Our customers run machining cells where people still lift castings of up to 30 kg in and out of the machines. We want our own six-axis robot arm for that job. It carries 30 kg, with the load's centre up to 150 mm beyond the tool face, and reaches 2300 mm from its upright axis to the wrist centre. Cells are built all round it, so the base has to turn through 350°. I'd like at least 50°/s there, 130°/s at the shoulder and elbow and 200°/s in the wrist. The wrist should tilt 120° either way from straight, and fit through a 300 mm gap in a machine door. Repeat a position within ±0.2 mm.

The foot, sockets included, has to stay within 700 by 600 mm, and the arm under 800 kg so that customers' hoists can lift it. Grippers bolt to an ISO 9409-1-63-4-M6 face. The control cabinet comes from our controls group: 400 V three-phase for the motors and 24 V for brakes, plugged in at the foot. Nothing may hang loose beyond the elbow, where it would catch on a door. There's coolant mist about. If a drive runs away, the three big joints must end against something solid, even at full motor torque. The arm must still know its position after a long shutdown, and routine upkeep mustn't lose it.

We expect to sell about 200 a year. Aim for 18,000 dollars an arm in parts and machining, without the cabinet. That won't carry expensive tooling, so think about what each piece costs to start up as well as to make. Processes and suppliers are your call.

## Design

**What 30 kg at full stretch asks**

1. *Load cases.* The worst case is the arm level and stretched. With estimated link masses, axis 2 holds (141 kg × 0.4 m + 66 × 0.95 + 35 × 1.7 + 9 × 2.2 + 30 × 2.4) × 9.81 ≈ 2,650 N m. Axis 3 holds about 880 N m. Axis 5 holds 30 × 9.81 × 0.33 = 97 N m, and about 103 with its own nose.

2. *No counterweight.* Balancing 2,650 N m at a lever of 0.6 m takes 450 kg, which puts a 700 kg arm far over the 800 kg limit. The motors hold the arm.

3. *Elbow motor at the elbow.* A parallel link would keep that 9.9 kg motor at the shoulder, but saves only 9.9 × 9.81 × 0.889 = 86 N m there. It adds a rod and more bearings, so it loses.

4. *Lengths.* The shoulder stands 205 mm forward and 575 up. The lower arm is 889 long, the forearm's line lies 160 above the elbow, and the wrist centre is 1,200 ahead of it.

**Drives**

5. *Reducers.* Three arcminutes of play, common in a plain planetary gearbox, is 2.1 mm at 2.42 m. Axes 1 to 5 get cycloidal reducers and axis 6 a strain-wave unit, all with their own output bearings. Each motor has a holding brake.

| Axis | Need, N m | Rated / peak, N m | Ratio | Speed |
|---|---|---|---|---|
| 1 | 1,820 to reach speed in 0.3 s (about 520 kg m²) | 1,960 / 4,900 | 151.6 | 60°/s |
| 2 | 2,650 | 2,828 / 7,078 | 101 | 180°/s |
| 3 | 880 | 924 / 2,695 | 121 | 148°/s |
| 4 | 103, wrist bent square | 184 / 553 | 110.4 | 222°/s |
| 5 | 103 | 152 / 346 | 123 | 222°/s |
| 6 | 44 holds the load 149 mm off the tool axis | 44 / 96 | 80 | 222°/s |

**Turning 350° with the cables inside**

6. *Hollow axis 1.* Thirteen cables rise through the middle, so motor 1 stands beside the axis and drives through a 23:100 spur stage. They fill about 31% of the 57 mm bore of the acetal bell mouths.

7. *A stop that yields.* A fixed stop 32 mm wide, facing a 26 mm dog at this radius, takes about 15° out of the circle and leaves 345°. The stop therefore swings ±20° on a pin: the dog pushes it aside until it lies against a boss. The axis ends at about ±178°.

8. *Shoulder and elbow stops.* Peak torque plus gravity at the shoulder is 9,730 N m, or 49 kN at 200 mm radius. Each stop block backs against a machined shoulder, so its screws don't take that in shear. The elbow's 28 mm dog sees 27 kN, at worst on its head, 28.5 mm from its root. That makes 357 MPa, so it is hardened 42CrMo4, which yields at about 750. Polyurethane takes the first touch.

**A wrist that goes through a machine door**

9. *Motors in the wrist.* Concentric shafts through the forearm would keep both motors behind the elbow, but add two long tubes, their bearings and a second bevel pair. The motors weigh 4.1 kg together and cost axis 3 only 41 N m.

10. *Side by side.* End to end they measure 160 + 136 = 296 mm before any pulley, too wide for the 300 mm gap. Side by side and facing opposite ways, with a belt under each cover, the wrist is 228 mm wide. A vee between the fork's walls lets the nose tilt 135° either way.

11. *Axis 6.* Its belt turns a cross shaft on axis 5, and mitre gears turn the reducer in the nose. Tilting also turns that input, so the controller must compensate.

**Cables**

12. Two sockets on the foot carry power and encoder signals. Past the base, conduits loop over the shoulder and the elbow. Beyond the elbow the wrist's cables run inside axis 4 and the forearm. Two lithium cells feed the encoders through separate diodes, so either can be changed while the other keeps the count.

**Making 200 a year**

The price aim rules out steel dies and favours shared pieces: one motor type for axes 1 and 2, one cover pattern for both wrist sides, and one shoulder stop for both ends of travel.

- *Ductile iron, sand cast and milled:* base, connector box, turret, lower arm, elbow housing. Cores make the hollows. Machined faces get 3 mm of stock.
- *A356 aluminium, sand cast:* forearm, wrist body, covers, tilt housing. The forearm holds about 2.1 dm³ of metal. In iron it would weigh 15 kg instead of 5.5 and add about 50 N m, more than axis 3 has left.
- *C45, turned:* cable tubes, roll collar and flange, trunnion, shafts, tool flange.
- *16MnCr5, hobbed, case-hardened, bores or pilots ground:* four spur gears.
- *C45, milled:* swing stop, turret dog, arm dog, shoulder stops. The stop pin and elbow dog are turned 42CrMo4.
- *Plastics, cut from stock:* polyurethane swing shoe and elbow buffer, acetal tube liners. The battery board is FR4.
- *6061-T6:* tilt pulley, nose cap, grease block, plug hatch.
- *S235, laser-cut:* connector, battery and tension plates.
- *Nitrile sheet, laser-cut:* gaskets and wrist grommet. It tolerates oil mist.
- *Bought:* motors, reducers, mitre gears, belts, bearings, seals, sockets, conduit fittings, pins and screws.

Pilots centre the reducers and links. Diamond pins clock most of those flanges, because a round pin would fight the pilot. Round dowels remain where they carry shear.

**Order of assembly and service**

1. Press the cable tube into the base.
2. Fit reducer 1 to the turret, lower both onto the base and screw them from below.
3. Add the connector box with its swing stop, then motor 1.
4. Fit reducer 2, motor 2 and the shoulder stops, then hoist on the lower arm.
5. Build the elbow with drives 3 and 4 on a bench, and screw it to the arm.
6. Build the wrist on a bench. Screw it on from inside the forearm, and the roll flange from behind. Then screw that flange to the collar.
7. Draw in and plug the cables, set each axis's zero with a pin or gauge, and close the covers.

For service, the driven pulleys have no outer flange, so a slackened belt slides off once its cover is open. The harness has slack to draw the socket plate out by 200 mm.

**Check against the brief**

The model that follows doesn't have the shock absorbers, the room for their stroke at base and elbow, and the stronger base stop that the solid stops still ask for. All three hold up its release.

- *30 kg, 150 mm out:* to be tested. On estimated masses axis 2 holds 2,650 of 2,828 N m and axis 3 about 880 of 924, so weigh the first arm and run it warm. An axis that falls short needs a stronger motor.
- *Reach 2300 mm:* met. The lengths add up to 2,305 when straight, but axis 3 ends 7° short of straight, which gives 2,300. A lower arm of 885 would miss by 4 mm; the longer one costs axis 2 only about 5.5 N m.
- *Base turn 350°:* met, ±175° within the hard stop.
- *Speeds:* 60, 180, 148 and 222°/s, within the motors' top speeds. Lifting the stretched arm at 180°/s asks about 10 kW of a 5.5 kW motor, so only for a moment. Cycle to be tested.
- *Wrist tilt and door gap:* met, 135° and 228 mm.
- *±0.2 mm:* to be tested. It allows 0.28 arcminutes at 2.42 m, so first add up the repeat errors that the reducers' makers state.
- *Foot:* met, 630 by 540 mm with sockets.
- *Mass:* met, 700 kg.
- *Tool face:* met, with the standard M6 circle, 40 mm recess, pin hole and 80 mm front. Behind that front the flange is 92 mm across, which leaves a rim 6 mm wide for the zeroing hole. A 5 mm hole 41 mm from the axis would break the front's edge, so this one and the nose cap's lie 43 mm out and take a 3 mm pin.
- *400 V and 24 V supply:* met, both through the power socket, with at most 52 A on its 70 A contacts.
- *Nothing loose beyond the elbow:* met, all cables there run inside.
- *Coolant mist:* gaskets and seals are in place, but the cable tubes of axes 1 and 4, the roll flange's vent and the 2 mm gaps under the foot are still open. Boots must close the tubes round the cables, a breather plug the vent, and sealant the gaps; then to be tested.
- *Position kept:* met in shutdowns and cell changes, about 9 months from each cell (2,600 mAh / 0.4 mA); change them one at a time. A belt change does lose its wrist axis's zero, so the upkeep instructions must include setting it again with the pin.
- *Solid stops:* the elbow's dog holds in a slow overrun at peak torque with gravity. The arm dog, its dowel and the cast seats and lugs must still be worked out for that. Missed at the base, where the motor can push with 87.6 × 151.6 × 0.75 ≈ 9,960 N m, twice the reducer's 4,900, and nothing shows that the stop bears it: its dog, swing stop, pin and boss have to be worked out for that. Missed for a runaway at full speed and load: there the controller and brakes must stop the axis first, and a struck stop must be inspected. As the controller may be what failed, all three joints need shock absorbers for their motors' top speeds, at the shoulder for at least ½ × 500 kg m² × (3.63 rad/s)² ≈ 3.3 kJ, a fifth of it from the motor's rotor (about 0.01 kg m² × 101²), plus what motor and gravity add over the stroke. The stops must bear their force. Base and elbow have only about 3° for the stroke: a longer swing stop, and elbow lugs set further apart, must give them more.
- *18,000 dollars:* not costed. Sand castings, laser-cut plates and shared pieces serve it, but quotes must settle it before release.

Weak spots still open:

- Axis 4 has no hard stop, so a runaway would tear the wrist's cables. It needs one, or a safe limit that cuts the drive.
- Axis 3's peak torque could put an estimated 2,150 N m on axis 4's bearing, which permits 2,000, so the controller must limit the ramps. The controls group has yet to confirm that.
- With the lower arm far back, the shoulder conduit bends tightly against the turret. Check its lay on the first arm, and move its clamp if the radius is too small.
- The floor of the base's cable duct is thick metal. The foundry must chill it or core it out. Check the first casting there.

design.py (build123d, millimetres) builds the pieces and their assembly, and ends with product, the parts list, where each made piece names the folder of its shop programs. Its other words: bodies: what moves as one, the first standing still; joins: how the copies of a body hold; joints: a tree, each at 0 in the pose drawn; stops: copies that meet at the end of a range; couples: gears, screws, belts and cables; followers: pushed along until they touch; cables: drawn only; order: each copy with the way it comes from, and how far; show: about six seconds of the product at work; stands: false if it is held, hung or bolted down; mounted: what a wall, door or bench holds; pushed: stays until it is moved on; yearly: how many are made in a year; spec: the ratings, loads, sizes and flows of such a product; drives: what moves each axis; tools: tool points with their payload; tolerances: datums, sizes and fits that matter, by piece. Part 1 of 5:

FILE: design.py
"""Six-axis industrial robot, 30 kg at 2300 mm."""

import math
from bisect import bisect
from functools import cache
from itertools import accumulate
from typing import NamedTuple

from build123d import *


# ---------------------------------------------------------------- Kinds of feature

CAP_SCREW = {  # ISO 4762: pitch, head, hexagon, clearance hole, counterbore
    3: (0.5, 5.5, 2.5, 3.4, 6.5), 4: (0.7, 7, 3, 4.5, 8), 5: (0.8, 8.5, 4, 5.5, 10), 6: (1, 10, 5, 6.6, 11),
    8: (1.25, 13, 6, 9, 15), 10: (1.5, 16, 8, 11, 17.5), 12: (1.75, 18, 10, 13.5, 20), 16: (2, 24, 14, 17.5, 26),
}
DOWEL_LONG = {3: 24, 4: 12, 5: 12, 6: 16, 8: 20, 10: 24, 12: 28, 16: 40}  # ISO 8734, by diameter
DIAMOND_HEAD, DIAMOND_LAND, DIAMOND_FLANK = 0.99, 0.25, 30  # a diamond pin's head and lands as shares of its diameter, and its flanks' angle


class Holes(NamedTuple):
    """Like holes in one face, whose z points out of the metal."""
    face: Plane
    spots: list
    d: float
    depth: float
    pitch: float = 0  # tapped, if it has one
    pilot: float = 0  # how much deeper the tap drill goes
    sink_d: float = 0
    sink: float = 0
    reamed: bool = False


class Seat(NamedTuple):
    """A round, flat-bottomed cut about the origin of its face; with an island it is a ring groove."""
    face: Plane
    d: float
    depth: float
    lead: float = 0  # lead-in chamfer
    island: float = 0


class Turned(NamedTuple):
    """A round piece from z = start upward, in steps of (diameter, up to z)."""
    start: float
    outside: list
    inside: list = ()
    grooves: list = ()  # diameter, from z, to z
    edge: float = 0.5
    reliefs: list = ()  # grooves in the bore


class Keyway(NamedTuple):
    """A DIN 6885 keyway on the +x side of a shaft."""
    shaft: float
    wide: float
    deep: float
    long: float
    at: float


def tapped(face, spots, size, depth, through=False, pitch=None):
    pitch = pitch or CAP_SCREW[size][0]
    return Holes(face, spots, size, depth, pitch, 0 if through else 3 * pitch)


def passing(face, spots, size, depth, sink=0):
    return Holes(face, spots, CAP_SCREW[size][3], depth, sink_d=CAP_SCREW[size][4] if sink else 0, sink=sink)


def dowelled(face, d, *spots):
    """The holes, from an undersize reamer, into which dowels are pressed by half their length."""
    return Holes(face, list(spots), d - (SEATED if d < 8 else 2 * SEATED), DOWEL_LONG[d] / 2 + 1, reamed=True)


def slipping(face, d, *spots, depth=0):
    """The holes that slide over them."""
    return Holes(face, list(spots), d + SNUG, depth or DOWEL_LONG[d] / 2 + 1, reamed=True)


def faced(face, d):
    return Seat(face.offset(STOCK + 1), d, STOCK + 1)


def polar(radius, angle):
    return radius * math.cos(math.radians(angle)), radius * math.sin(math.radians(angle))


def ring(radius, count, start=0):
    return [polar(radius, start + 360 * k / count) for k in range(count)]


def clusters(radius, offsets, start):
    return [polar(radius, start + 120 * k + a) for k in range(3) for a in offsets]


def corners(along, across, x=0, y=0):
    return [(x + i * along / 2, y + j * across / 2) for i, j in ((1, 1), (-1, 1), (-1, -1), (1, -1))]


def above(z, x=0, y=0):
    return Plane((x, y, z), (1, 0, 0), (0, 0, 1))


def below(z, x=0, y=0):
    return Plane((x, y, z), (1, 0, 0), (0, 0, -1))


def beneath(spots):
    """The same spots, as a face that looks down counts them."""
    return [(x, -y) for x, y in spots]


# ---------------------------------------------------------------- Axes and pose

SHOULDER_OUT, SHOULDER_UP = 205, 575
ARM_LENGTH = 889
ELBOW_UP = 160
FOREARM_REACH = 1200
FLANGE_OUT = 180
AXIS_2_AT, AXIS_3_AT, AXIS_4_AT, AXIS_5_AT = -24.5, 23.5, -4, 74.5  # forward and down count positive

STOCK = 3  # left on a casting's machined faces
DRAFT = 1.5
SLIP, WIDE_SLIP = 0.04, 0.06  # a pilot's play, off the shaft, as H7/g6 gives it: up to 180 across, and above
PRESS, PRESS_SMALL, SEATED = 0.07, 0.04, 0.01  # interference: of the large tube, of the small tube and the pivot, and of a dowel or a bearing's inner ring
FLOAT = 0.5  # end play in the seat of a bearing that doesn't locate its shaft
O_CORD, O_GROOVE, O_DEPTH = 3, 3.969, 2.3  # a face groove as wide as its cutter
GASKET, GASKET_FITTED = 1, 0.8
SNUG = 0.02  # play: under a keyed hub, round a dowel, and round a bearing's outer ring, which slides into its seat
BACKLASH = 0.08


def spigot_for(seat_d):
    return seat_d - (SLIP if seat_d <= 180 else WIDE_SLIP)


# ---------------------------------------------------------------- Bought drives

class Motor(NamedTuple):
    frame: float
    flange: float
    pilot: float
    pilot_high: float
    circle: float
    screw: int
    shaft: float
    shaft_long: float
    key: tuple  # DIN 6885: wide, long, standing out of the shaft
    end_thread: int
    stator: float
    brake: float
    encoder: float
    plug: float
    torque: tuple  # N m: rated, peak, and the brake's
    rpm: tuple  # rated and top

    @property
    def length(self):
        return self.stator + self.brake + self.encoder


MOTOR_180 = Motor(180, 18, 114.3, 3.2, 200, 12, 35, 65, (10, 50, 3), 8, 200, 60, 40, 34, (35, 87.6, 72), (1500, 3500))
MOTOR_130 = Motor(130, 12, 110, 5, 145, 8, 22, 55, (6, 40, 2.5), 6, 135, 48, 32, 28, (9.55, 28.6, 20), (2000, 3000))
MOTOR_80 = Motor(80, 8, 70, 3, 90, 5, 19, 35, (6, 25, 2.5), 6, 110, 44, 26, 9, (2.39, 7.16, 3.2), (3000, 6000))
MOTOR_60 = Motor(60, 7, 50, 3, 70, 5, 14, 30, (5, 20, 2), 5, 80, 34, 22, 9, (1.27, 3.81, 1.5), (3000, 6000))
MOTOR_60_LONG = MOTOR_60._replace(stator=104, torque=(1.91, 5.73, 2.2))


class Cycloid(NamedTuple):
    """z = 0 is the seat of the case's flange, and the output looks up."""
    flange_d: float
    flange: float
    nose_d: float
    nose: float
    spigot_d: float
    spigot: float
    carrier_d: float
    output: float
    bore: float
    crank_circle: float
    gears: tuple  # the crankshafts' spur gears, from and to
    sun_d: float
    case_screw: int
    case_spots: list
    case_sink: float
    output_threads: list  # size, spots
    ratio: float
    torque: tuple  # N m: rated and peak
    case_dowel: tuple  # diameter, spot
    output_dowel: tuple


CYCLOID_1 = Cycloid(340, 87, 340, 87, 280, 16, 250, 97, 72, 182, (-23, -9), 100, 12, ring(157, 16, 13.5), 9,
                    [(16, clusters(100, (-20, 0, 20), 30))], 34.86, (1960, 4900), (10, (157, 0)), (10, (64, 0)))
CYCLOID_2 = Cycloid(328, 30, 266, 58, 284, 20, 245, 90, 50, 144, (-37, -23), 34, 12, ring(152, 16), 12,
                    [(10, clusters(110, (-32.5, -19.5, -6.5, 6.5, 19.5, 32.5), 60)), (16, clusters(85, (-10, 10), 60))], 101, (3136, 7840), (8, polar(152, 168.75)), (10, (-52, 0)))
CYCLOID_3 = Cycloid(244, 20, 182, 46, 182, 10, 160, 70, 34, 92, (-24, -13), 24, 10, ring(110, 12), 10,
                    [(10, clusters(68, (-16, 0, 16), 60) + clusters(50, (0,), 60))], 121, (1078, 2695), (8, polar(110, 75)), (8, (-32, 0)))
SUN_2, SUN_3 = (56, -104, -40, -18), (38, -83, -28, -8)  # input gears: hub diameter, hub's end, shoulder, tip
CENTRE_BORE, CENTRE_JOURNAL, CENTRE_SEAT, CENTRE_FLANGE = 73, 80, 90, 124
CENTRE_SPOTS = ring(54, 6)


class Compact(NamedTuple):
    """A reducer of the wrist's axes, with its own output bearing: z = 0 is the seat of the flange, and the output looks up."""
    flange_d: float
    flange: float
    circle: float
    screw: int
    body_d: float
    depth: float
    output: float
    length: float
    bore: float
    shaft: float
    output_d: float
    output_spots: list
    output_screw: int
    input_d: float
    input_spots: list
    input_screw: int
    ratio: float
    torque: tuple  # N m: rated and peak
    case_dowel: tuple  # diameter, spot
    output_dowel: tuple

    @property
    def input(self):
        return self.output + 1 - self.length

    @property
    def spots(self):
        return ring(self.circle / 2, 12, 15)


COMPACT_4 = Compact(170, 14, 156, 8, 140, 40, 30, 79, 46, 55, 125, ring(52, 12, 15), 8, 64, ring(27.5, 6), 4, 69, (420, 825), (6, (78, 0)), (8, (52, 0)))
COMPACT_5 = Compact(115, 9, 102, 4, 90, 27.5, 21, 55.5, 0, 30, 76, ring(28, 12), 5, 42, ring(17.75, 6), 3, 123, (173, 346), (4, (51, 0)), (5, (16, 0)))
WAVE_6 = Compact(95, 8, 84, 3, 74, 25.5, 19, 51.5, 21, 26, 62, ring(25, 8, 22.5), 4, 34, ring(13.75, 6), 3, 80, (44, 96), (3, (42, 0)), (4, (25, 0)))
OUTPUT_PROUD = 4  # the output stands so far out of its housing

BEARING_6816, BEARING_6818, BEARING_6010, BEARING_6002, BEARING_6202 = (80, 100, 10), (90, 115, 13), (50, 80, 16), (15, 32, 9), (15, 35, 11)
SEAL_1, SEAL_4 = (70, 90, 10), (35, 52, 7)
BUFFER_2 = (40, 18, 10, 12)  # polyurethane stop buffer: diameter, height, stud and its length

# ---------------------------------------------------------------- Cables, their conduit and its fittings

POWER_D, ENCODER_D, EARTH_D = {1: 15, 2: 15, 3: 12, 4: 8, 5: 8, 6: 8}, 6, 4
CABLE_D = {(n, encoder): ENCODER_D if encoder else d for n, d in POWER_D.items() for encoder in (0, 1)}  # by motor, and 1 for its encoder
CONDUIT_D, CONDUIT_BORE = 34.5, 29  # corrugated, nominal size 29
ENTRY_SIZE, ENTRY_WINDOW, ENTRY_SPOTS, ENTRY_THICK = (98, 58), (65, 36), corners(83, 32), 12  # a flange on the cut-out of a heavy-duty connector, size 10B
ENTRY_NECK, ENTRY_HIGH, ENTRY_MOUTH, ENTRY_GRIP = 44, 32, 35, 18
ENTRY_HOLES = passing(above(ENTRY_THICK), ENTRY_SPOTS, 5, ENTRY_THICK)
CLIP_LINER, CLIP_LEGS = 2.8, 2.2
BASE_CLIP, HARNESS_CLIP, MOTOR_CLIP, ELBOW_CLIP = (40, 20, 8, 32), (CONDUIT_D, 15, 6, 27), (30, 15, 6, 24), (23, 15, 6, 20)  # bore, band, screw, and the screw's distance

# ---------------------------------------------------------------- Base and connector box

PLATE_FRONT, PLATE_REAR, PLATE_WIDE, PLATE_CORNER = -266, 316, 540, 85
PLATE_THICK, PAD_HIGH = 18, 22
PAD_FRONT, PAD_REAR, PAD_SIDE = -168, 205, 170  # inner edges of the anchor pads
RELIEF_WIDE, RELIEF_DEEP = 200, 2
CONE_FOOT, CONE_TOP, DECK, DECK_UNDER, BASE_WALL = 207, 186, 160, 126, 32
FLOOR_OPENING = 256
NECK_END, NECK_WIDE, NECK_TOP, DUCT_WIDE, DUCT_FLOOR, DUCT_TOP = 228, 200, 140, 144, 46, 122
NECK_FACE_LOW = 22.5
EARTH_LEDGE, EARTH_LEDGE_THICK = 26, 16  # in the duct's mouth
CARRIER_SEAT = 155
ANCHOR_FRONT, ANCHOR_REAR, ANCHOR_SIDE, ANCHOR_PAIR = -240, 290, 241, 48
ANCHOR_SPOTS = [(x - way * i, side * (ANCHOR_SIDE - ANCHOR_PAIR + i)) for x, way in ((ANCHOR_FRONT, -1), (ANCHOR_REAR, 1)) for side in (1, -1) for i in (0, ANCHOR_PAIR)]
TUBE_1_D, TUBE_1_BORE, TUBE_1_COLLAR, TUBE_1_TOP = 70, 63.5, 75, 380
BOX_MID = 89
BOX_SPOTS, BOX_DOWEL = corners(170, 76), (12, (85, 0), (-85, 0))
BOX_DOWEL_ZONE = 0.03  # position tolerance of the dowels' holes in base and box
PLUG_1_UP, PLUG_1_OUT, DRAIN_AT = 142, 192, 114
ZERO_1_AT, ZERO_1_PIN, STEP_TOP = 183, 10, 177  # the zeroing pin of axis 1 goes through the turret into the step under its rim
CLIP_POST_ANGLE, CLIP_POST_OUT, CLIP_POST_END, CLIP_POST_D = 150, 65, 80, 24  # the harness is clamped under the deck
BASE_CLIP_TURN = 120  # on its post, so that it leads the harness past the tube

NECK_FACE = Plane((NECK_END, 0, BOX_MID), (0, 1, 0), (1, 0, 0))
CLIP_POST = Plane(Rot(0, 0, CLIP_POST_ANGLE) * Pos(CLIP_POST_OUT, -BASE_CLIP[3], CLIP_POST_END) * Rot(180, 0, 90))
DRAIN_FACE = Plane((0, -PLUG_1_OUT, PLUG_1_UP), (1, 0, 0), (0, -1, 0))
ANCHORS = Holes(above(PAD_HIGH), ANCHOR_SPOTS, 22, PAD_HIGH)
BASE_DOWELS = Holes(below(0), [(0.5 * (PLATE_FRONT + PAD_FRONT), 130), (0.5 * (PLATE_FRONT + PAD_FRONT), -130)], 12, 10, reamed=True)
CARRIER_1_HOLES = passing(below(DECK_UNDER), CYCLOID_1.output_threads[0][1], 16, CARRIER_SEAT - DECK_UNDER, 6)
NECK_THREADS = tapped(NECK_FACE, BOX_SPOTS, 10, 18)
NECK_DOWELS, CARRIER_1_DOWEL = dowelled(NECK_FACE, *BOX_DOWEL), dowelled(above(CARRIER_SEAT), *CYCLOID_1.output_dowel)
BASE_CLIP_THREAD = tapped(CLIP_POST, [(0, 0)], 8, 16)
BASE_ZERO_HOLE = Holes(above(STEP_TOP), [(ZERO_1_AT, 0)], ZERO_1_PIN, 16, reamed=True)
BASE_EARTH_THREAD = tapped(NECK_FACE, [((EARTH_LEDGE - DUCT_WIDE) / 2, 10)], 5, 10)
DRAIN_THREAD = tapped(DRAIN_FACE, [(0, 0)], 10, 11, pitch=1)
DRAIN_WAY = [Holes(DRAIN_FACE, [(0, 0)], 9, PLUG_1_OUT - DRAIN_AT + 4), Holes(above(CARRIER_SEAT), [(0, -DRAIN_AT)], 6, CARRIER_SEAT - PLUG_1_UP)]
BASE_SEATS = [Seat(above(DECK), CYCLOID_1.carrier_d, DECK - CARRIER_SEAT, 1), Seat(above(CARRIER_SEAT), TUBE_1_COLLAR + 1, 5), Seat(above(CARRIER_SEAT - 5), TUBE_1_D, CARRIER_SEAT - 5 - DECK_UNDER, 1)]
SCREW_TRACK = Seat(above(DECK), 342, 2, island=280)  # milled where the heads of the turret's screws run round

BOX_END, BOX_WIDE, BOX_LOW, BOX_TOP, BOX_WALL = 328, 298, 23, 157, 14
SWING_AT, SWING_FLOOR, SWING_TURN, SWING_WIDE = 296, 190, 20, 56
PIVOT_D, PIVOT_SUNK, PIVOT_BOSS = 32, 60, 46
SWING_BOSS = (268, 316, 44, 76, 182)  # from x, to x, from y, to y, top
LID_OFF, LID_SIZE, LID_OPENING, LID_SPOTS, MULLION_DEEP = 72.5, (141, 130), (121, BOX_TOP - BOX_LOW - 2 * BOX_WALL), corners(127, 118), 20
BOX_FRONT = Plane((NECK_END, 0, BOX_MID), (0, -1, 0), (-1, 0, 0))
BOX_INSIDE = NECK_FACE.offset(BOX_WALL + 3)
LID_FACE = Plane((BOX_END, 0, BOX_MID + 1), (0, 1, 0), (1, 0, 0))
LID_FACES = [Plane(LID_FACE.location * Pos(side * LID_OFF, 0)) for side in (1, -1)]  # of the sockets' plate and the cells'
BOX_HOLES = passing(BOX_INSIDE, BOX_SPOTS, 10, BOX_WALL + 3, 1.5)
BOX_DOWEL_HOLES = slipping(BOX_FRONT, *BOX_DOWEL, depth=BOX_WALL + 3)
LID_THREADS = [tapped(face, LID_SPOTS, 5, 10) for face in LID_FACES]
PIVOT_SEAT = Seat(above(SWING_FLOOR, SWING_AT), PIVOT_D, PIVOT_SUNK, 0.5)
PIVOT_VENT = Holes(PIVOT_SEAT.face.offset(-PIVOT_SUNK), [(0, 0)], 12, 8)

# ---------------------------------------------------------------- Turret

TURRET_SEAT, RIM_R, RIM_TOP, DISC_R, DISC_TOP = 252, 210, 268, 197, 340
TAB_WIDE, TAB_OUT = 192, 213
CHAMBER_R, CHAMBER_TOP, MOUTH_R, MOUTH_TOP = 134, 314, 48, 380
WALL_NEAR, WALL_FAR, WALL_REAR, WALL_FRONT = -62, -22, 180, -183
WALL_KNEE, WALL_SLOPE = 425, 44  # where the rear edge turns toward the ring, and its angle
WINDOWS = [(-40, 60, 404), (-138, -90, 400)]  # from x, to x, top
WALL_PADS = [(108, 388, 26, 60), (18, 456, 72, 34)]  # x, z, wide, high
RING_R, RING_NEAR, RING_FAR, RING_FLOOR = 173, -72, 35, 14
REDUCER_2_SEAT, MOTOR_2_SEAT = -50, 60
LUG_FOOT, LUG_TIP, LUG_TOP, LUG_THICK, LUG_EYE = 64, 36, 226, 20, 205
STOP_ANGLES, STOP_SEAT, STOP_SEAT_THICK = (245, -4), -75, 22
STOP_SHOULDER, STOP_GUSSET, STOP_ROOT = 12, 16, 20  # a shoulder backs each stop; a gusset, set so far back, carries its seat and reaches to this y on the ring
STOP_IN, STOP_OUT, STOP_FACE, STOP_BACK, STOP_THICK = 172, 228, 12, -30, 43
STOP_MID = (STOP_IN + STOP_OUT) / 2
STOP_SPOTS = [(STOP_MID + x, (STOP_FACE + STOP_BACK) / 2) for x in (-14, 14)]
MODULE_1, WHEEL_1_TEETH, PINION_1_TEETH = 2.5, 100, 23
MOTOR_1_ANGLE, MOTOR_1_SEAT = 70, 425
MOTOR_1_AT = polar(MODULE_1 * (WHEEL_1_TEETH + PINION_1_TEETH) / 2, MOTOR_1_ANGLE)
PINION_ROOM, PINION_FLOOR, PINION_BEARING = 70, 283, 312
DOG_SPOTS, DOG_DOWEL = [(-188, 18), (-188, -18)], (12, (-186, 36), (-186, -36))
GREASE_ANGLE, GREASE_UP, GREASE_OUT, GREASE_PAD = 191, 301, 199, (74, 30)
ZERO_2_AT, ZERO_2_PIN, ZERO_2_BOSS = 188, 16, 34  # the zeroing pin of axis 2

RING_FACE = Plane((-SHOULDER_OUT, RING_NEAR, SHOULDER_UP), (1, 0, 0), (0, -1, 0))
REDUCER_2_FACE = RING_FACE.offset(RING_NEAR - REDUCER_2_SEAT)
STOP_SEAT_FACE = RING_FACE.offset(RING_NEAR - STOP_SEAT)
MOTOR_2_FACE = Plane((-SHOULDER_OUT, MOTOR_2_SEAT, SHOULDER_UP), (-1, 0, 0), (0, 1, 0))
MOTOR_1_FACE = above(MOTOR_1_SEAT, *MOTOR_1_AT)
WALL_BACK = Plane((0, WALL_FAR, 0), (-1, 0, 0), (0, 1, 0))
GREASE_FACE = Plane((*polar(GREASE_OUT, GREASE_ANGLE), GREASE_UP), (*polar(1, GREASE_ANGLE + 90), 0), (*polar(1, GREASE_ANGLE), 0))


def motor_spots(motor):
    return ring(motor.circle / 2, 4, 45)


def motor_seats(face, motor):
    """The pilot's bore and the O-ring's groove."""
    groove = motor.pilot + 6
    return [Seat(face, motor.pilot, motor.pilot_high + 2, 0.5), Seat(face, groove + 2 * O_GROOVE, O_DEPTH, island=groove)]


def swung(spots, angle, side=1):
    return [tuple(Vector(x, side * y).rotate(Axis.Z, angle))[:2] for x, y in spots]


CASE_1_THREADS = tapped(below(TURRET_SEAT), CYCLOID_1.case_spots, 12, 20)
TURRET_VENTS = Holes(above(DISC_TOP), [beneath(CYCLOID_1.case_spots)[k] for k in (1, 3, 5, 9, 15)], 8, DISC_TOP - TURRET_SEAT - CASE_1_THREADS.depth)
DOG_THREADS = tapped(below(TURRET_SEAT), DOG_SPOTS, 10, 16)
DOG_JACKS = tapped(below(TURRET_SEAT), [(-203, y) for _, y in DOG_SPOTS], 8, RIM_TOP - TURRET_SEAT + 4, True)  # through the rim: screws in them push the dog off its dowels
DOG_DOWELS, CASE_1_DOWEL, CASE_2_DOWEL = dowelled(below(TURRET_SEAT), *DOG_DOWEL), dowelled(below(TURRET_SEAT), *CYCLOID_1.case_dowel), dowelled(REDUCER_2_FACE, *CYCLOID_2.case_dowel)
DISC_ZERO_HOLE = Holes(below(TURRET_SEAT), BASE_ZERO_HOLE.spots, ZERO_1_PIN, DISC_TOP - TURRET_SEAT, reamed=True)
MOTOR_1_THREADS = tapped(MOTOR_1_FACE, motor_spots(MOTOR_180), 12, 25, True)
MOTOR_2_THREADS = tapped(MOTOR_2_FACE, motor_spots(MOTOR_180), 12, 22)
CASE_2_THREADS = tapped(REDUCER_2_FACE, CYCLOID_2.case_spots, 12, 25)
STOP_THREADS = tapped(STOP_SEAT_FACE, swung(STOP_SPOTS, STOP_ANGLES[0], -1) + swung(STOP_SPOTS, STOP_ANGLES[1]), 12, 26)
EYE_HOLE = Holes(RING_FACE.offset(RING_NEAR + LUG_THICK / 2), [(0, LUG_EYE)], 12, LUG_THICK)
FILL_2_THREAD = tapped(MOTOR_2_FACE.offset(RING_FAR - MOTOR_2_SEAT), [(0, 118)], 10, RING_FAR - RING_FLOOR, True, 1)
GREASE_THREADS = tapped(GREASE_FACE, [(-26, 0), (26, 0)], 6, 12)
GREASE_WAYS = Holes(GREASE_FACE, [(-11, 0), (11, 0)], 8, GREASE_OUT - CHAMBER_R + 2)
TURRET_CLIP_THREADS = tapped(WALL_BACK, [(-39, 500), (36, 460)], 6, 14)
TURRET_ZERO_HOLE = Holes(RING_FACE.offset(-2), [(0, -ZERO_2_AT)], ZERO_2_PIN, 20, reamed=True)
RING_FACING = Seat(RING_FACE.offset(2 * STOCK + 1), 2 * STOP_IN + 4, 2 * STOCK + 1)
TURRET_UNDER_SEATS = [Seat(below(TURRET_SEAT), CYCLOID_1.spigot_d, CYCLOID_1.spigot + 2, 1), Seat(below(CHAMBER_TOP), BEARING_6816[1] + SNUG, 12 + FLOAT, 1),
                      Seat(below(CHAMBER_TOP + 12 + FLOAT), SEAL_1[1], SEAL_1[2] + 2 - FLOAT, 1)]
RING_SEATS = [Seat(RING_FACE, CYCLOID_2.flange_d + 3, REDUCER_2_SEAT - RING_NEAR), Seat(REDUCER_2_FACE, CYCLOID_2.spigot_d, CYCLOID_2.spigot + 3, 1)]
MOTOR_2_BORE = Seat(RING_FACE.offset(RING_NEAR - RING_FLOOR), MOTOR_180.pilot, MOTOR_2_SEAT - RING_FLOOR)  # bored in line with the reducer's seat
PINION_SEAT = Seat(above(DISC_TOP, *MOTOR_1_AT), BEARING_6010[1] + SNUG, DISC_TOP - PINION_BEARING + FLOAT)

# ---------------------------------------------------------------- Lower arm: x along it, z along the axes, outward

HUB_2_R, HUB_3_R, WAIST_ARC = 149, 106, 2900
ARM_SKIRT, ARM_BACK, ARM_MID, ARM_CREASE, ARM_FRONT, ARM_ARCH = 112, 140, 222, 261, 297, 196
ARM_BEVEL, ARM_WALL = 44, 22
ARM_HEEL, ARM_CHIN, ARM_BROW, ARM_TIP = (-160, 188), 180, 726, (1009, 149)  # the front's slopes: start, their two knees, end
ARCH_FROM, ARCH_TO = (95, 250), (694, 834)
SKIRT_2_R, SKIRT_3_R = 141, 100
WELL_2_R, WELL_2_FLOOR, WELL_2_PADS = 139, 172, 183
WELL_3_R, WELL_3_FLOOR, WELL_3_PADS, WELL_3_END, WELL_3_NECK = 94, 160, 170, 746, 50
ARM_PADS, ARM_PAD_SIZE, ARM_PAD_TOP = (203, 630), (36, 82), 315
HEEL_LUG = (205, 150, 170)  # tip, from z, to z
ZERO_LUG, ZERO_PIN = (164, 126), 136  # tip and top; the zeroing pin's radius
ARM_ENTRIES = [Plane((x, 0, ARM_ARCH - 8), (0, -1, 0), (0, 0, -1)) for x in (290, 420)]
CARRIER_2_SEAT, CARRIER_3_SEAT, ARM_DOG_SEAT = CYCLOID_2.output - REDUCER_2_SEAT, 130, 135
ARM_DOG_AT, ARM_DOG_OFF, ARM_DOG_PIN = 200, 12, 16
ARM_DOG_SPOTS = [(ARM_DOG_AT, ARM_DOG_OFF + y) for y in (24, -24)]
ELBOW_DOG_AT, ELBOW_DOG_ANGLE, ELBOW_DOG_PAD = 134, 170, 64  # from axis 3; it meets the elbow's lugs 1.5 degrees beyond the range
ELBOW_DOG_SHANK, ELBOW_DOG_SUNK = 28, 38
ARM_EARTH = below(ARM_FRONT - ARM_WALL - 6, ARM_ENTRIES[0].origin.X)  # inside the arm, facing a cable port


CARRIER_2_HOLES = [passing(above(WELL_2_PADS), spots, size, WELL_2_PADS - CARRIER_2_SEAT, size + 1) for size, spots in CYCLOID_2.output_threads]
CARRIER_3_HOLES = passing(above(WELL_3_PADS, ARM_LENGTH), CYCLOID_3.output_threads[0][1], 10, WELL_3_PADS - CARRIER_3_SEAT)
ARM_PLUG_THREADS = [tapped(above(WELL_2_PADS), [(80, 0)], 10, 11, pitch=1), tapped(above(WELL_3_PADS, ARM_LENGTH), [(62, 0)], 10, 11, pitch=1)]
ARM_GREASE_WAYS = [Holes(h.face, h.spots, 8, h.face.origin.Z - seat) for h, seat in zip(ARM_PLUG_THREADS, (CARRIER_2_SEAT, CARRIER_3_SEAT))]
HEEL_HOLE = Holes(below(HEEL_LUG[1]), [(-ZERO_2_AT, 0)], ZERO_2_PIN, HEEL_LUG[2] - HEEL_LUG[1], reamed=True)
ARM_ZERO_HOLE = Holes(below(ARM_SKIRT, ARM_LENGTH), beneath([(0, ZERO_PIN)]), 8, ZERO_LUG[1] - ARM_SKIRT, reamed=True)
ARM_ENTRY_THREADS = [tapped(face, ENTRY_SPOTS, 5, 10) for face in ARM_ENTRIES]
ARM_DOG_THREADS = tapped(below(ARM_DOG_SEAT), beneath(ARM_DOG_SPOTS), 12, 20)
ELBOW_DOG_FACE = Plane(Pos(ARM_LENGTH, 0, ARM_SKIRT) * Rot(0, 0, ELBOW_DOG_ANGLE) * Pos(ELBOW_DOG_AT, 0) * Rot(180, 0, 0))
ELBOW_DOG_SEAT = Seat(ELBOW_DOG_FACE, ELBOW_DOG_SHANK, ELBOW_DOG_SUNK + 6)
ARM_DOWELS = [dowelled(below(CARRIER_2_SEAT), *CYCLOID_2.output_dowel), dowelled(below(CARRIER_3_SEAT, ARM_LENGTH), *CYCLOID_3.output_dowel),
              dowelled(below(ARM_DOG_SEAT), ARM_DOG_PIN, (ARM_DOG_AT, -ARM_DOG_OFF))]
ARM_EARTH_SPOT, ARM_EARTH_THREAD = faced(ARM_EARTH, 24), tapped(ARM_EARTH, [(0, 0)], 5, 10)
ARM_SEATS = [Seat(below(ARM_SKIRT), CYCLOID_2.carrier_d, CARRIER_2_SEAT - ARM_SKIRT, 1), Seat(below(ARM_SKIRT, ARM_LENGTH), CYCLOID_3.carrier_d, CARRIER_3_SEAT - ARM_SKIRT, 1)]

# ---------------------------------------------------------------- Elbow housing: x rearward, y up, z along axis 3

NOSE_END, REDUCER_4_SEAT, GEAR_WALL, MOTOR_4_SEAT = 214, 200, 133, 117  # forward of axis 3
ELBOW_ROWS = [  # x, bottom, top, near side at top and bottom, far side at top and bottom, fullness
    (-NOSE_END - STOCK, 65, 255, 95, 95, 95, 95, 2), (-205, 50, 255, 95, 86, 95, 88, 2.05), (-185, 4, 255, 97, 58, 98, 62, 2.35),
    (-160, -36, 255, 98, 52, 100, 56, 2.7), (-130, -68, 253, 98, 54, 98, 50, 2.9), (-100, -92, 246, 94, 58, 84, 42, 3),
    (-70, -106, 228, 88, 62, 62, 32, 3.2), (-40, -110, 203, 80, 62, 42, 26, 3.5), (0, -114, 184, 73, 62, 30, 22, 3.5),
    (40, -104, 157, 68, 60, 24, 20, 3.5), (75, -84, 116, 64, 58, 20, 18, 3.2), (102, -55, 66, 54, 50, 16, 16, 2.6),
]
DRUM_R, DRUM_NEAR, REDUCER_3_SEAT, DRUM_FLOOR, MOTOR_3_SEAT = 133, 76, 60, 0, -30
MOTOR_3_FLAT, MOTOR_3_SPOT = (-73, 163, -73, 163), 186  # the cast flat round motor 3, and the machined one
BAY_FLOOR, BAY_CHEEK = 102, 26  # the open bay of motor 4
CHIN_POCKET, CHIN_FLOOR = [(-180, 72), (-160, 14), (-112, -42), (-100, 34), (-76, 84)], 22  # open to the far side
MODULE_4, WHEEL_4_TEETH, PINION_4_TEETH = 1.25, 64, 40
MOTOR_4_OFF = MODULE_4 * (WHEEL_4_TEETH + PINION_4_TEETH) / 2
PINION_4_FLOOR = REDUCER_4_SEAT - COMPACT_4.depth + 1  # the pinion's pocket runs out into the reducer's bore
TOP_PADS, TOP_PAD_SIZE, TOP_PAD_UP = (-186, -146), (22, 84), 260
ELBOW_LUG_ANGLE, ELBOW_LUG_TIP, ELBOW_LUG_WIDE, ELBOW_LUG_TOP = 182, 154, 42, 108  # the front stop of axis 3
REAR_LUG_ANGLE, REAR_LUG = 344, [(106, 0), (146, 0), (143, 18), (120, 50), (106, 50)]  # the other one, from its face
TUBE_4_D, TUBE_4_BORE = 35, 28.6
RIM_PAD_ANGLE, RIM_PAD_OUT, RIM_PAD_SIZE = 285, 140, (24, 26, 28)  # for the cable clamp on the drum


def forward(u, z=0):
    return Plane((-u, ELBOW_UP, z), (0, 0, 1), (-1, 0, 0))


def rearward(u, z=0):
    return Plane((-u, ELBOW_UP, z), (0, 0, -1), (1, 0, 0))


MOTOR_3_FACE, MOTOR_4_FACE = below(MOTOR_3_SEAT), rearward(MOTOR_4_SEAT, -MOTOR_4_OFF)
CASE_3_THREADS = tapped(above(REDUCER_3_SEAT), CYCLOID_3.case_spots, 10, 18)
MOTOR_3_THREADS = tapped(MOTOR_3_FACE, motor_spots(MOTOR_130), 8, 16)
CASE_4_THREADS = tapped(forward(REDUCER_4_SEAT), COMPACT_4.spots, 8, 18)
MOTOR_4_THREADS = tapped(MOTOR_4_FACE, motor_spots(MOTOR_80), 5, 10)
CASE_3_DOWEL, CASE_4_DOWEL = dowelled(above(REDUCER_3_SEAT), *CYCLOID_3.case_dowel), dowelled(forward(REDUCER_4_SEAT), *COMPACT_4.case_dowel)
SMALL_CORD, SMALL_DEPTH = 1.5, 1.1
MOTOR_4_SEATS = [Seat(MOTOR_4_FACE, MOTOR_80.pilot, MOTOR_80.pilot_high + 2), Seat(MOTOR_4_FACE, MOTOR_80.pilot + 4, SMALL_DEPTH)]  # its pilot, and the O-ring's recess
FILL_4_THREADS = tapped(rearward(MOTOR_4_SEAT - STOCK), [(0, 42), (0, -42)], 10, GEAR_WALL - MOTOR_4_SEAT + STOCK, True, 1)  # grease in and out of the roll gears' chamber
ZERO_4_PIN = 6  # a gauge with two pins bridges the nose and the collar on their far side
NOSE_ZERO_HOLE = Holes(below(-ELBOW_ROWS[1][5], ELBOW_ROWS[1][0], ELBOW_UP), [(0, 0)], ZERO_4_PIN, 6, reamed=True)
MOTOR_4_BOSS, MOTOR_4_FLAT = 92, (-120, -24, 45, 63)  # its machined flat: from z, to z, half its height, and the cutter
ELBOW_ZERO_HOLE = Holes(above(ELBOW_LUG_TOP), [(-ZERO_PIN, 0)], 8, 14, reamed=True)
FILL_3_THREAD = tapped(MOTOR_3_FACE, [(30, 76)], 10, DRUM_FLOOR - MOTOR_3_SEAT, True, 1)
ELBOW_CLIP_THREAD = tapped(MOTOR_3_FACE.offset(STOCK), [(114, 0)], 6, 14)
RIM_PAD = Plane(Rot(0, 0, RIM_PAD_ANGLE) * Pos(RIM_PAD_OUT, 0) * Rot(0, 90 + DRAFT, 90))
RIM_CLIP_THREAD = tapped(RIM_PAD, [(0, -RIM_PAD_SIZE[2] / 2)], 6, 14)
DRUM_SEATS = [Seat(above(DRUM_NEAR), CYCLOID_3.flange_d + 1, DRUM_NEAR - REDUCER_3_SEAT), Seat(above(REDUCER_3_SEAT), CYCLOID_3.spigot_d, CYCLOID_3.spigot + 3, 1)]
MOTOR_3_BORE = Seat(above(DRUM_FLOOR), MOTOR_130.pilot, DRUM_FLOOR - MOTOR_3_SEAT)
MOTOR_3_SEATS = [faced(MOTOR_3_FACE, MOTOR_3_SPOT), Seat(MOTOR_3_FACE, MOTOR_130.pilot + 2 * O_GROOVE, O_DEPTH)]  # its face, and the O-ring's recess
NOSE_SEATS = [Seat(forward(NOSE_END), COMPACT_4.flange_d + 1, NOSE_END - REDUCER_4_SEAT), Seat(forward(REDUCER_4_SEAT), COMPACT_4.body_d, COMPACT_4.depth + 1, 1),
              Seat(forward(GEAR_WALL), SEAL_4[1], SEAL_4[2] + 1, 1)]

# ---------------------------------------------------------------- Collar and roll flange: z forward of axis 3; forearm: z forward of its rear end

COLLAR_D, COLLAR_FROM, COLLAR_WEB, COLLAR_TO, COLLAR_BORE = 178, 224, 246, 265, 154
ROLL_RIM, ROLL_NECK, ROLL_TO, ROLL_D, ROLL_BORE = 275, 283, 309, 156, 96
ROLL_SPOTS, FOREARM_SPOTS, WRIST_SPOTS = ring(83.5, 16, 11.25), ring(67, 8, 22.5), ring(42, 8, 22.5)
ROLL_DOWEL, FOREARM_DOWEL, WRIST_DOWEL = (5, (83.5, 0)), (8, (67, 0)), (8, (0, 67))
FOREARM_LONG, FOREARM_D, FOREARM_WALL, FOREARM_FLANGE_D, FOREARM_FLANGE = 542, 122, 8, 154, 21
FOREARM_SPIGOT_D, WRIST_SPIGOT_D, FOREARM_SPIGOT = 116, 66, 4
WRIST_THROAT, WRIST_SCREW_SEAT, WASHER = 56, 102, (16, 8.4, 1.6)  # the wrist is screwed on from inside the forearm, on a turned seat and ISO 7089 washers
RIBS, RIB_LONG, RIB_THICK = 8, 105, 8
COLLAR_HOLES = passing(above(COLLAR_WEB), COMPACT_4.output_spots, 8, COLLAR_WEB - REDUCER_4_SEAT - COMPACT_4.output)
COLLAR_THREADS = tapped(above(COLLAR_TO), ROLL_SPOTS, 5, 12)
ROLL_HOLES = passing(above(ROLL_RIM), ROLL_SPOTS, 5, ROLL_RIM - COLLAR_TO)
ROLL_SINKS = passing(below(COLLAR_TO - 4), FOREARM_SPOTS, 8, ROLL_TO - COLLAR_TO + 4, 12)  # the forearm is screwed on from behind the roll flange
COLLAR_DOWELS = [dowelled(below(REDUCER_4_SEAT + COMPACT_4.output), *COMPACT_4.output_dowel), dowelled(above(COLLAR_TO), *ROLL_DOWEL)]
ROLL_DOWELS = [slipping(below(COLLAR_TO), *ROLL_DOWEL), dowelled(above(ROLL_TO), *FOREARM_DOWEL)]
COLLAR_ZERO_HOLE = Holes(Plane((-COLLAR_D / 2, 0, COLLAR_WEB - 8), (0, 0, 1), (-1, 0, 0)), [(0, 0)], ZERO_4_PIN, 8, reamed=True)
ROLL_VENT = Holes(Plane((*polar(ROLL_D / 2, -10), 296), (0, 0, 1), (*polar(1, -10), 0)), [(0, 0)], 6, (ROLL_D - ROLL_BORE) / 2 + 1)
FOREARM_THREADS = tapped(below(0), FOREARM_SPOTS, 8, FOREARM_FLANGE, True)
FOREARM_HOLES = passing(below(FOREARM_LONG - FOREARM_FLANGE), WRIST_SPOTS, 8, FOREARM_FLANGE)
FOREARM_DOWEL_HOLES = [slipping(below(0), *FOREARM_DOWEL), slipping(above(FOREARM_LONG), *WRIST_DOWEL)]

# ---------------------------------------------------------------- Wrist: origin at its centre, x rearward, z along axis 5

WRIST_R, WRIST_LONG, WRIST_SIDE, FORK_GAP = 75, 218, 76, 59
WRIST_END = FOREARM_REACH - ROLL_TO - FOREARM_LONG
WRIST_NECK_R, WRIST_FLANGE_R, WRIST_FLANGE_FROM, WRIST_BACK = 73, 76.5, 310, 62
CROTCH, CROTCH_WALL = 83, 9  # a vee that lets the nose tilt 135 degrees either way
BAY_HIGH, BAY_END, BAY_SIDE, WRIST_BORE = 51, 276, 64, 92
WRIST_BACK_WALL = 6  # round the bay's rear corners
REDUCER_5_OUTPUT, BOSS_5_R, BOSS_5_FACE = -34, 64, -38
REDUCER_5_SEAT = REDUCER_5_OUTPUT - COMPACT_5.output
BELT_PITCH, PULLEY_TEETH, BELT_5_TEETH, BELT_6_TEETH, BELT_WIDE, BELT_MID = 5, 32, 95, 123, 9, 96  # HTD 5M
MOTOR_5_AT, MOTOR_6_AT = ((n - PULLEY_TEETH) * BELT_PITCH / 2 for n in (BELT_5_TEETH, BELT_6_TEETH))
WINDOW_WIDE, WINDOW_LOW, WINDOW_TOP = 68, -42, 34
WRIST_END_WALL, ZERO_5_AT, ZERO_5_PIN = 30, 64, 6  # the zeroing pin goes in with the nose square to the forearm
SEALING_PLUG = (ZERO_5_PIN + 0.6, 8, 8, 1.5)  # free diameter, length, head and wall; it shuts that pin's hole, which leads from the fork into the belt's room
TENSION_SPOTS = corners(28, 100)
COVER_DEEP, COVER_WALL, COVER_RIM, COVER_EDGE, COVER_SLOPE = 37, 4.5, 5, 21, 8
COVER_SPOTS = [(-67.5, 0), (WRIST_LONG + 67.5, 0), (WRIST_LONG / 2, 67.5), (WRIST_LONG / 2, -67.5)]
HATCH_AT, HATCH_SIZE, HATCH_THICK, HATCH_SPOTS = 210, (48, 64), 8, corners(36, 52)
HATCH_OPENING = (26, 42)
GROMMET_THICK, GROMMET_FITTED, GROMMET_PRESS, GROMMET_BORE, GROMMET_THROAT = 6, 5, 0.1, 26, 4.5  # it sticks in its seat until the forearm's spigot squeezes it
GROMMET_LAY = dict(zip([(6, 1), (5, 1), (5, 0), (6, 0)], ring(21, 4, 45)))

NEAR_SIDE, FAR_SIDE = above(WRIST_SIDE), below(-WRIST_SIDE)
WRIST_REAR = Plane((WRIST_END, 0, 0), (0, 0, -1), (1, 0, 0))
HATCH_FACE = Plane((HATCH_AT, -WRIST_R, 0), (1, 0, 0), (0, -1, 0))
REDUCER_5_FACE = below(REDUCER_5_SEAT + COMPACT_5.flange)
COVER_THREADS = [tapped(face, COVER_SPOTS, 4, 10) for face in (NEAR_SIDE, FAR_SIDE)]
TENSION_THREADS = [tapped(face, [(x + at, y) for x, y in TENSION_SPOTS], 5, 10) for face, at in ((NEAR_SIDE, MOTOR_6_AT), (FAR_SIDE, MOTOR_5_AT))]

CASE_5_THREADS = tapped(REDUCER_5_FACE, COMPACT_5.spots, 4, BOSS_5_FACE - REDUCER_5_SEAT - COMPACT_5.flange, True)
WRIST_THREADS = tapped(WRIST_REAR, WRIST_SPOTS, 8, 20)
WRIST_DOWELS = [dowelled(WRIST_REAR, *WRIST_DOWEL), dowelled(REDUCER_5_FACE, *COMPACT_5.case_dowel)._replace(depth=CASE_5_THREADS.depth)]
CHEEK_ZERO_HOLE = Holes(NEAR_SIDE, [(0, -ZERO_5_AT)], ZERO_5_PIN, WRIST_SIDE - FORK_GAP, reamed=True)
HATCH_THREADS = tapped(HATCH_FACE, HATCH_SPOTS, 4, 9)
NEAR_SEATS = [Seat(NEAR_SIDE, BEARING_6818[1] + SNUG, BEARING_6818[2] + FLOAT, 0.5)]
FAR_SEATS = [Seat(FAR_SIDE, COMPACT_5.flange_d + 1, WRIST_SIDE + REDUCER_5_SEAT + COMPACT_5.flange), Seat(REDUCER_5_FACE, COMPACT_5.body_d, CASE_5_THREADS.depth, 0.5)]
WRIST_SPIGOT_SEAT = Seat(WRIST_REAR, WRIST_SPIGOT_D, FOREARM_SPIGOT + GROMMET_FITTED, 0.5)
COVER_HOLES = Holes(above(COVER_DEEP), COVER_SPOTS, 4.5, COVER_DEEP, sink_d=13, sink=COVER_DEEP - 7)

TILT_HUB_R, TILT_NEAR, TILT_FAR, TILT_NOSE_R, TILT_END, TILT_BAND = 58, 57, -37, 56, 135, 121
TILT_CHAMBER, TILT_FLOOR, TILT_THROAT = 66, -24, 50
MITRE_MODULE, MITRE_TEETH, MITRE_FACE, MITRE_BACK, MITRE_FRONT, MITRE_HUB, MITRE_BORE = 1.5, 20, 7, 34, 13, 20, 10
TRUNNION_SPOTS = ring(38, 6)
TILT_NOSE = Plane((-TILT_END, 0, 0), (0, 0, 1), (-1, 0, 0))
OUTPUT_5_HOLES = passing(above(TILT_FLOOR), COMPACT_5.output_spots, 5, TILT_FLOOR - REDUCER_5_OUTPUT)
TRUNNION_THREADS = tapped(above(TILT_NEAR), TRUNNION_SPOTS, 4, 10)
CASE_6_THREADS = tapped(TILT_NOSE, WAVE_6.spots, 3, 11)
TILT_DOWELS = [dowelled(below(REDUCER_5_OUTPUT), *COMPACT_5.output_dowel), dowelled(TILT_NOSE, *WAVE_6.case_dowel)]
TILT_ZERO_HOLE = Holes(above(TILT_NOSE_R - 1), [(-ZERO_5_AT, 0)], ZERO_5_PIN, 10, reamed=True)
TILT_HUB_WALL = 11
FILL_6_THREADS = [tapped(Plane((*polar(TILT_HUB_R, angle), z), (0, 0, 1), (*polar(1, angle), 0)), [(0, 0)], 10, TILT_HUB_WALL + 1, True, 1) for angle, z in ((-50, -10), (-95, 26))]  # grease in and out of the mitre gears' chamber
TILT_NEAR_SEATS = [Seat(above(TILT_NEAR), TILT_CHAMBER, TILT_NEAR - TILT_FLOOR, 0.5)]
TILT_FAR_SEAT = Seat(below(TILT_FAR), COMPACT_5.output_d, REDUCER_5_OUTPUT - TILT_FAR, 0.5)
TILT_NOSE_SEATS = [Seat(TILT_NOSE, WAVE_6.body_d, WAVE_6.depth + 1.5, 0.5), Seat(TILT_NOSE.offset(MITRE_BACK + 14 - TILT_END), BEARING_6202[1] + SNUG, 22, 0.5)]

# ---------------------------------------------------------------- Turned pieces


def tip_d(module, teeth):
    return module * (teeth + 2)


CENTRE_BAND, CENTRE_SHOULDER, WHEEL_1_WEB, WHEEL_1_TOP, CENTRE_TOP = 277, 287, 299, 309, CHAMBER_TOP + 12
TUBE_1 = Turned(DECK_UNDER, [(TUBE_1_D + PRESS, CARRIER_SEAT - 5), (TUBE_1_COLLAR, CARRIER_SEAT - 0.5), (TUBE_1_D, TUBE_1_TOP)], [(TUBE_1_BORE, TUBE_1_TOP)], edge=1)
LINER_SUNK, LINER_LIP, LINER_LIP_D, LINER_BORE, LINER_BELL, LINER_PRESS = 16, 6, 69, 57, 5, 0.1  # the cables slide on a bell mouth at each end of the tube
LINER = Turned(-LINER_SUNK, [(TUBE_1_BORE + LINER_PRESS, 0), (LINER_LIP_D, LINER_LIP)], [(LINER_BORE, LINER_LIP)])
WHEEL_1 = Turned(CENTRE_SHOULDER, [(tip_d(MODULE_1, WHEEL_1_TEETH), WHEEL_1_TOP)], [(CENTRE_SEAT, WHEEL_1_WEB), (216, WHEEL_1_TOP)])
WHEEL_1_HOLES = passing(above(WHEEL_1_WEB), CENTRE_SPOTS, 6, WHEEL_1_WEB - CENTRE_SHOULDER)
PINION_1_TIP, PINION_1_FACE, PINION_1_END = CENTRE_SHOULDER - 1 - MOTOR_1_SEAT, 25, -10  # from the motor's flange
PINION_1_NECK = PINION_BEARING - MOTOR_1_SEAT  # its own bearing stands against the teeth's end
PINION_1 = Turned(PINION_1_TIP, [(tip_d(MODULE_1, PINION_1_TEETH), PINION_1_TIP + PINION_1_FACE), (58, PINION_1_NECK), (BEARING_6010[0] + SEATED, PINION_1_NECK + BEARING_6010[2] + 1), (BEARING_6010[0] - 3, PINION_1_END)],
                  [(15, PINION_1_TIP + 9), (9, -MOTOR_180.shaft_long), (MOTOR_180.shaft, PINION_1_END)],
                  reliefs=[(42.5, 3 - MOTOR_180.shaft_long, 7 - MOTOR_180.shaft_long)])

INPUT_4 = REDUCER_4_SEAT + COMPACT_4.input
WHEEL_4 = Turned(INPUT_4 - 14, [(tip_d(MODULE_4, WHEEL_4_TEETH), INPUT_4 + 3)], [(40, INPUT_4), (COMPACT_4.input_d, INPUT_4 + 3)], edge=0.3)
WHEEL_4_HOLES = passing(below(WHEEL_4.start), COMPACT_4.input_spots, 4, INPUT_4 - WHEEL_4.start, 4.5)
PINION_4_FACE, PINION_4_HUB, PINION_4_END = 14, 36, -4  # from the motor's flange
PINION_4 = Turned(-MOTOR_80.shaft_long, [(tip_d(MODULE_4, PINION_4_TEETH), PINION_4_FACE - MOTOR_80.shaft_long), (PINION_4_HUB, PINION_4_END)], [(MOTOR_80.shaft, PINION_4_END)], edge=0.3)
PINION_4_THREAD = tapped(Plane((PINION_4_HUB / 2, 0, -12.5), (0, 1, 0), (1, 0, 0)), [(0, 0)], 5, 7, True)
OUTPUT_4 = REDUCER_4_SEAT + COMPACT_4.output
TUBE_4 = Turned(MOTOR_4_SEAT - 5, [(TUBE_4_D, OUTPUT_4 + 2), (TUBE_4_D + PRESS_SMALL, COLLAR_WEB), (40, COLLAR_WEB + 3)], [(TUBE_4_BORE, COLLAR_WEB + 3)], edge=0.8)
COLLAR = Turned(COLLAR_FROM, [(COLLAR_D, COLLAR_TO)], [(COMPACT_4.body_d + 2, OUTPUT_4 - 3), (COMPACT_4.output_d, OUTPUT_4), (COMPACT_4.shaft + 3, OUTPUT_4 + 2), (TUBE_4_D, COLLAR_WEB), (COLLAR_BORE, COLLAR_TO)])
ROLL_FLANGE = Turned(COLLAR_TO - 4, [(spigot_for(COLLAR_BORE), COLLAR_TO), (COLLAR_D, ROLL_RIM), (ROLL_D, ROLL_TO)], [(ROLL_BORE, ROLL_TO - FOREARM_SPIGOT - 1), (FOREARM_SPIGOT_D, ROLL_TO)], [(ROLL_D - 6, ROLL_RIM, ROLL_NECK)])

PULLEY_FROM, PULLEY_TO, PULLEY_HUB, PULLEY_RIM = 82, 103, 32, 56  # either side of the wrist's middle
BELT_LAND, BELT_BACK, BELT_TOOTH, PULLEY_GROOVE, PULLEY_GROOVE_DEEP = 0.572, 1.168, 1.94, 3.3, 2.2  # HTD 5M
PULLEY_R = PULLEY_TEETH * BELT_PITCH / (2 * math.pi)
PULLEY_D = 2 * (PULLEY_R - BELT_LAND)
INPUT_5 = REDUCER_5_SEAT + COMPACT_5.input
PULLEY_5 = Turned(-PULLEY_TO, [(PULLEY_D, INPUT_5 - 2.5), (PULLEY_RIM, INPUT_5 + 3)], [(26, INPUT_5), (COMPACT_5.input_d, INPUT_5 + 3)], edge=0.3)
PULLEY_5_HOLES = passing(below(PULLEY_5.start), COMPACT_5.input_spots, 3, INPUT_5 + PULLEY_TO, 7)
TRUNNION_FROM, TRUNNION_TO = MITRE_BACK + 3, WRIST_SIDE + 3
TRUNNION = Turned(TRUNNION_FROM, [(TILT_CHAMBER - SLIP, TILT_NEAR), (BEARING_6818[0] + SEATED, WRIST_SIDE), (BEARING_6818[0] + 6, TRUNNION_TO)],
                  [(BEARING_6002[1] + SNUG, TRUNNION_FROM + BEARING_6002[2]), (27, TRUNNION_TO - BEARING_6002[2]), (BEARING_6002[1] + SNUG, TRUNNION_TO)])
TRUNNION_HOLES = passing(above(TRUNNION_TO), TRUNNION_SPOTS, 4, TRUNNION_TO - TILT_NEAR, 9.5)
CIRCLIP_GROOVE, CIRCLIP_SLOT, CIRCLIP_THICK = 14.3, 1.1, 1  # DIN 471
SHAFT_SHOULDER = 19
CROSS_SHAFT = Turned(MITRE_FRONT, [(MITRE_BORE - SNUG, MITRE_BACK), (SHAFT_SHOULDER, TRUNNION_FROM), (BEARING_6002[0] + SEATED, PULLEY_FROM), (MOTOR_60.shaft - SNUG, PULLEY_TO)],
                     grooves=[(CIRCLIP_GROOVE, TRUNNION_TO, TRUNNION_TO + CIRCLIP_SLOT)], edge=0.3)
MITRE_KEYWAY, PULLEY_KEYWAY = Keyway(MITRE_BORE, 3, 1.8, 10, 26), Keyway(MOTOR_60.shaft, 5, 3, 16, 92)
INPUT_6 = TILT_END + WAVE_6.input
INPUT_SHAFT = Turned(MITRE_FRONT, [(MITRE_BORE - SNUG, MITRE_BACK), (BEARING_6202[0] + SEATED, MITRE_BACK + BEARING_6202[2]), (SHAFT_SHOULDER, INPUT_6 - 6), (WAVE_6.input_d + 5, INPUT_6 + 3)],
                     [(0, INPUT_6), (WAVE_6.input_d, INPUT_6 + 3)], edge=0.3)
INPUT_SHAFT_HOLES = passing(below(INPUT_6 - 6), WAVE_6.input_spots, 3, 6)
NOSE_CAP_D, NOSE_CAP_STEP, NOSE_CAP_TOP_D, NOSE_CAP_TOP = 112, 145, 98, 149
NOSE_CAP = Turned(TILT_END + 0.3, [(NOSE_CAP_D, NOSE_CAP_STEP), (NOSE_CAP_TOP_D, NOSE_CAP_TOP)], [(WAVE_6.flange_d + 0.3, TILT_END + WAVE_6.flange), (WAVE_6.body_d + 1, NOSE_CAP_TOP)])
NOSE_CAP_HOLES = passing(above(NOSE_CAP_TOP), WAVE_6.spots, 3, NOSE_CAP_TOP - TILT_END - WAVE_6.flange, 3.5)
ZERO_6_AT, ZERO_6_PIN = (-43, 0), 3  # in the tool flange's rim, clear of its front
NOSE_CAP_PINS = [Holes(above(NOSE_CAP_TOP), [ZERO_6_AT], ZERO_6_PIN, NOSE_CAP_HOLES.depth, reamed=True), slipping(above(NOSE_CAP_TOP), *WAVE_6.case_dowel, depth=NOSE_CAP_HOLES.depth)]
OUTPUT_6 = TILT_END + WAVE_6.output
TOOL_D, TOOL_CIRCLE, TOOL_RECESS = 80, 63, 40  # ISO 9409-1-63-4-M6
TOOL_RIM_D, TOOL_RIM = 92, 164  # the wider rim behind the front, and where it ends
TOOL_FLANGE = Turned(OUTPUT_6 - 3.5, [(TOOL_RIM_D, TOOL_RIM), (TOOL_D, FLANGE_OUT)], [(WAVE_6.output_d, OUTPUT_6), (WAVE_6.shaft + 3, OUTPUT_6 + 2), (0, FLANGE_OUT - 6), (TOOL_RECESS, FLANGE_OUT)], edge=0.8)
TOOL_HOLES = passing(above(FLANGE_OUT), WAVE_6.output_spots, 4, FLANGE_OUT - OUTPUT_6, 12)
TOOL_THREADS = tapped(above(FLANGE_OUT), ring(TOOL_CIRCLE / 2, 4, 45), 6, 12)
TOOL_DOWEL = Holes(above(FLANGE_OUT), [(TOOL_CIRCLE / 2, 0)], 6, 8, reamed=True)
TOOL_ZERO_HOLE = Holes(below(TOOL_FLANGE.start), [ZERO_6_AT], ZERO_6_PIN, TOOL_RIM - TOOL_FLANGE.start, reamed=True)
OUTPUT_6_DOWEL = dowelled(below(OUTPUT_6), *WAVE_6.output_dowel)

# ---------------------------------------------------------------- Stops, plates and the battery board

SWING_NOSE, SWING_SHOULDER, SWING_NECK, SWING_TAIL = -68, -44, -25, 23  # from its pivot
SWING_TIP = 16  # the nose's flanks are parallel, so that the dog pushes it aside from either stop even when dry
SWING_TAIL_WIDE = 46  # the hub is as wide as a pivot that bears an overrun asks
SWING_LOW, SWING_HIGH, SWING_TOP, SWING_PLAY = -20, 40, 60, 0.4
SWING_BORE = Seat(above(SWING_HIGH), PIVOT_D + 0.2, SWING_HIGH, 0.5)
PIVOT = Turned(-PIVOT_SUNK, [(PIVOT_D + PRESS_SMALL, SWING_HIGH + SWING_PLAY), (38, SWING_HIGH + 4)], edge=1)
SHOE_WALL, SHOE_DEEP, SHOE_SCREW, SHOE_LEVELS = 8, 17, 9, (6, 38)  # a polyurethane shoe over the nose takes the dog's blow
SWING_THREADS = tapped(Plane((SWING_NOSE + SHOE_SCREW, SWING_TIP / 2, 0), (0, 0, 1), (0, 1, 0)), [(z, 0) for z in SHOE_LEVELS], 4, SWING_TIP, True)
SHOE_HOLES = [passing(Plane((0, side * (SWING_TIP / 2 + SHOE_WALL), SHOE_SCREW), (1, 0, 0), (0, side, 0)), [(z, 0) for z in SHOE_LEVELS], 4, SHOE_WALL, 6) for side in (1, -1)]
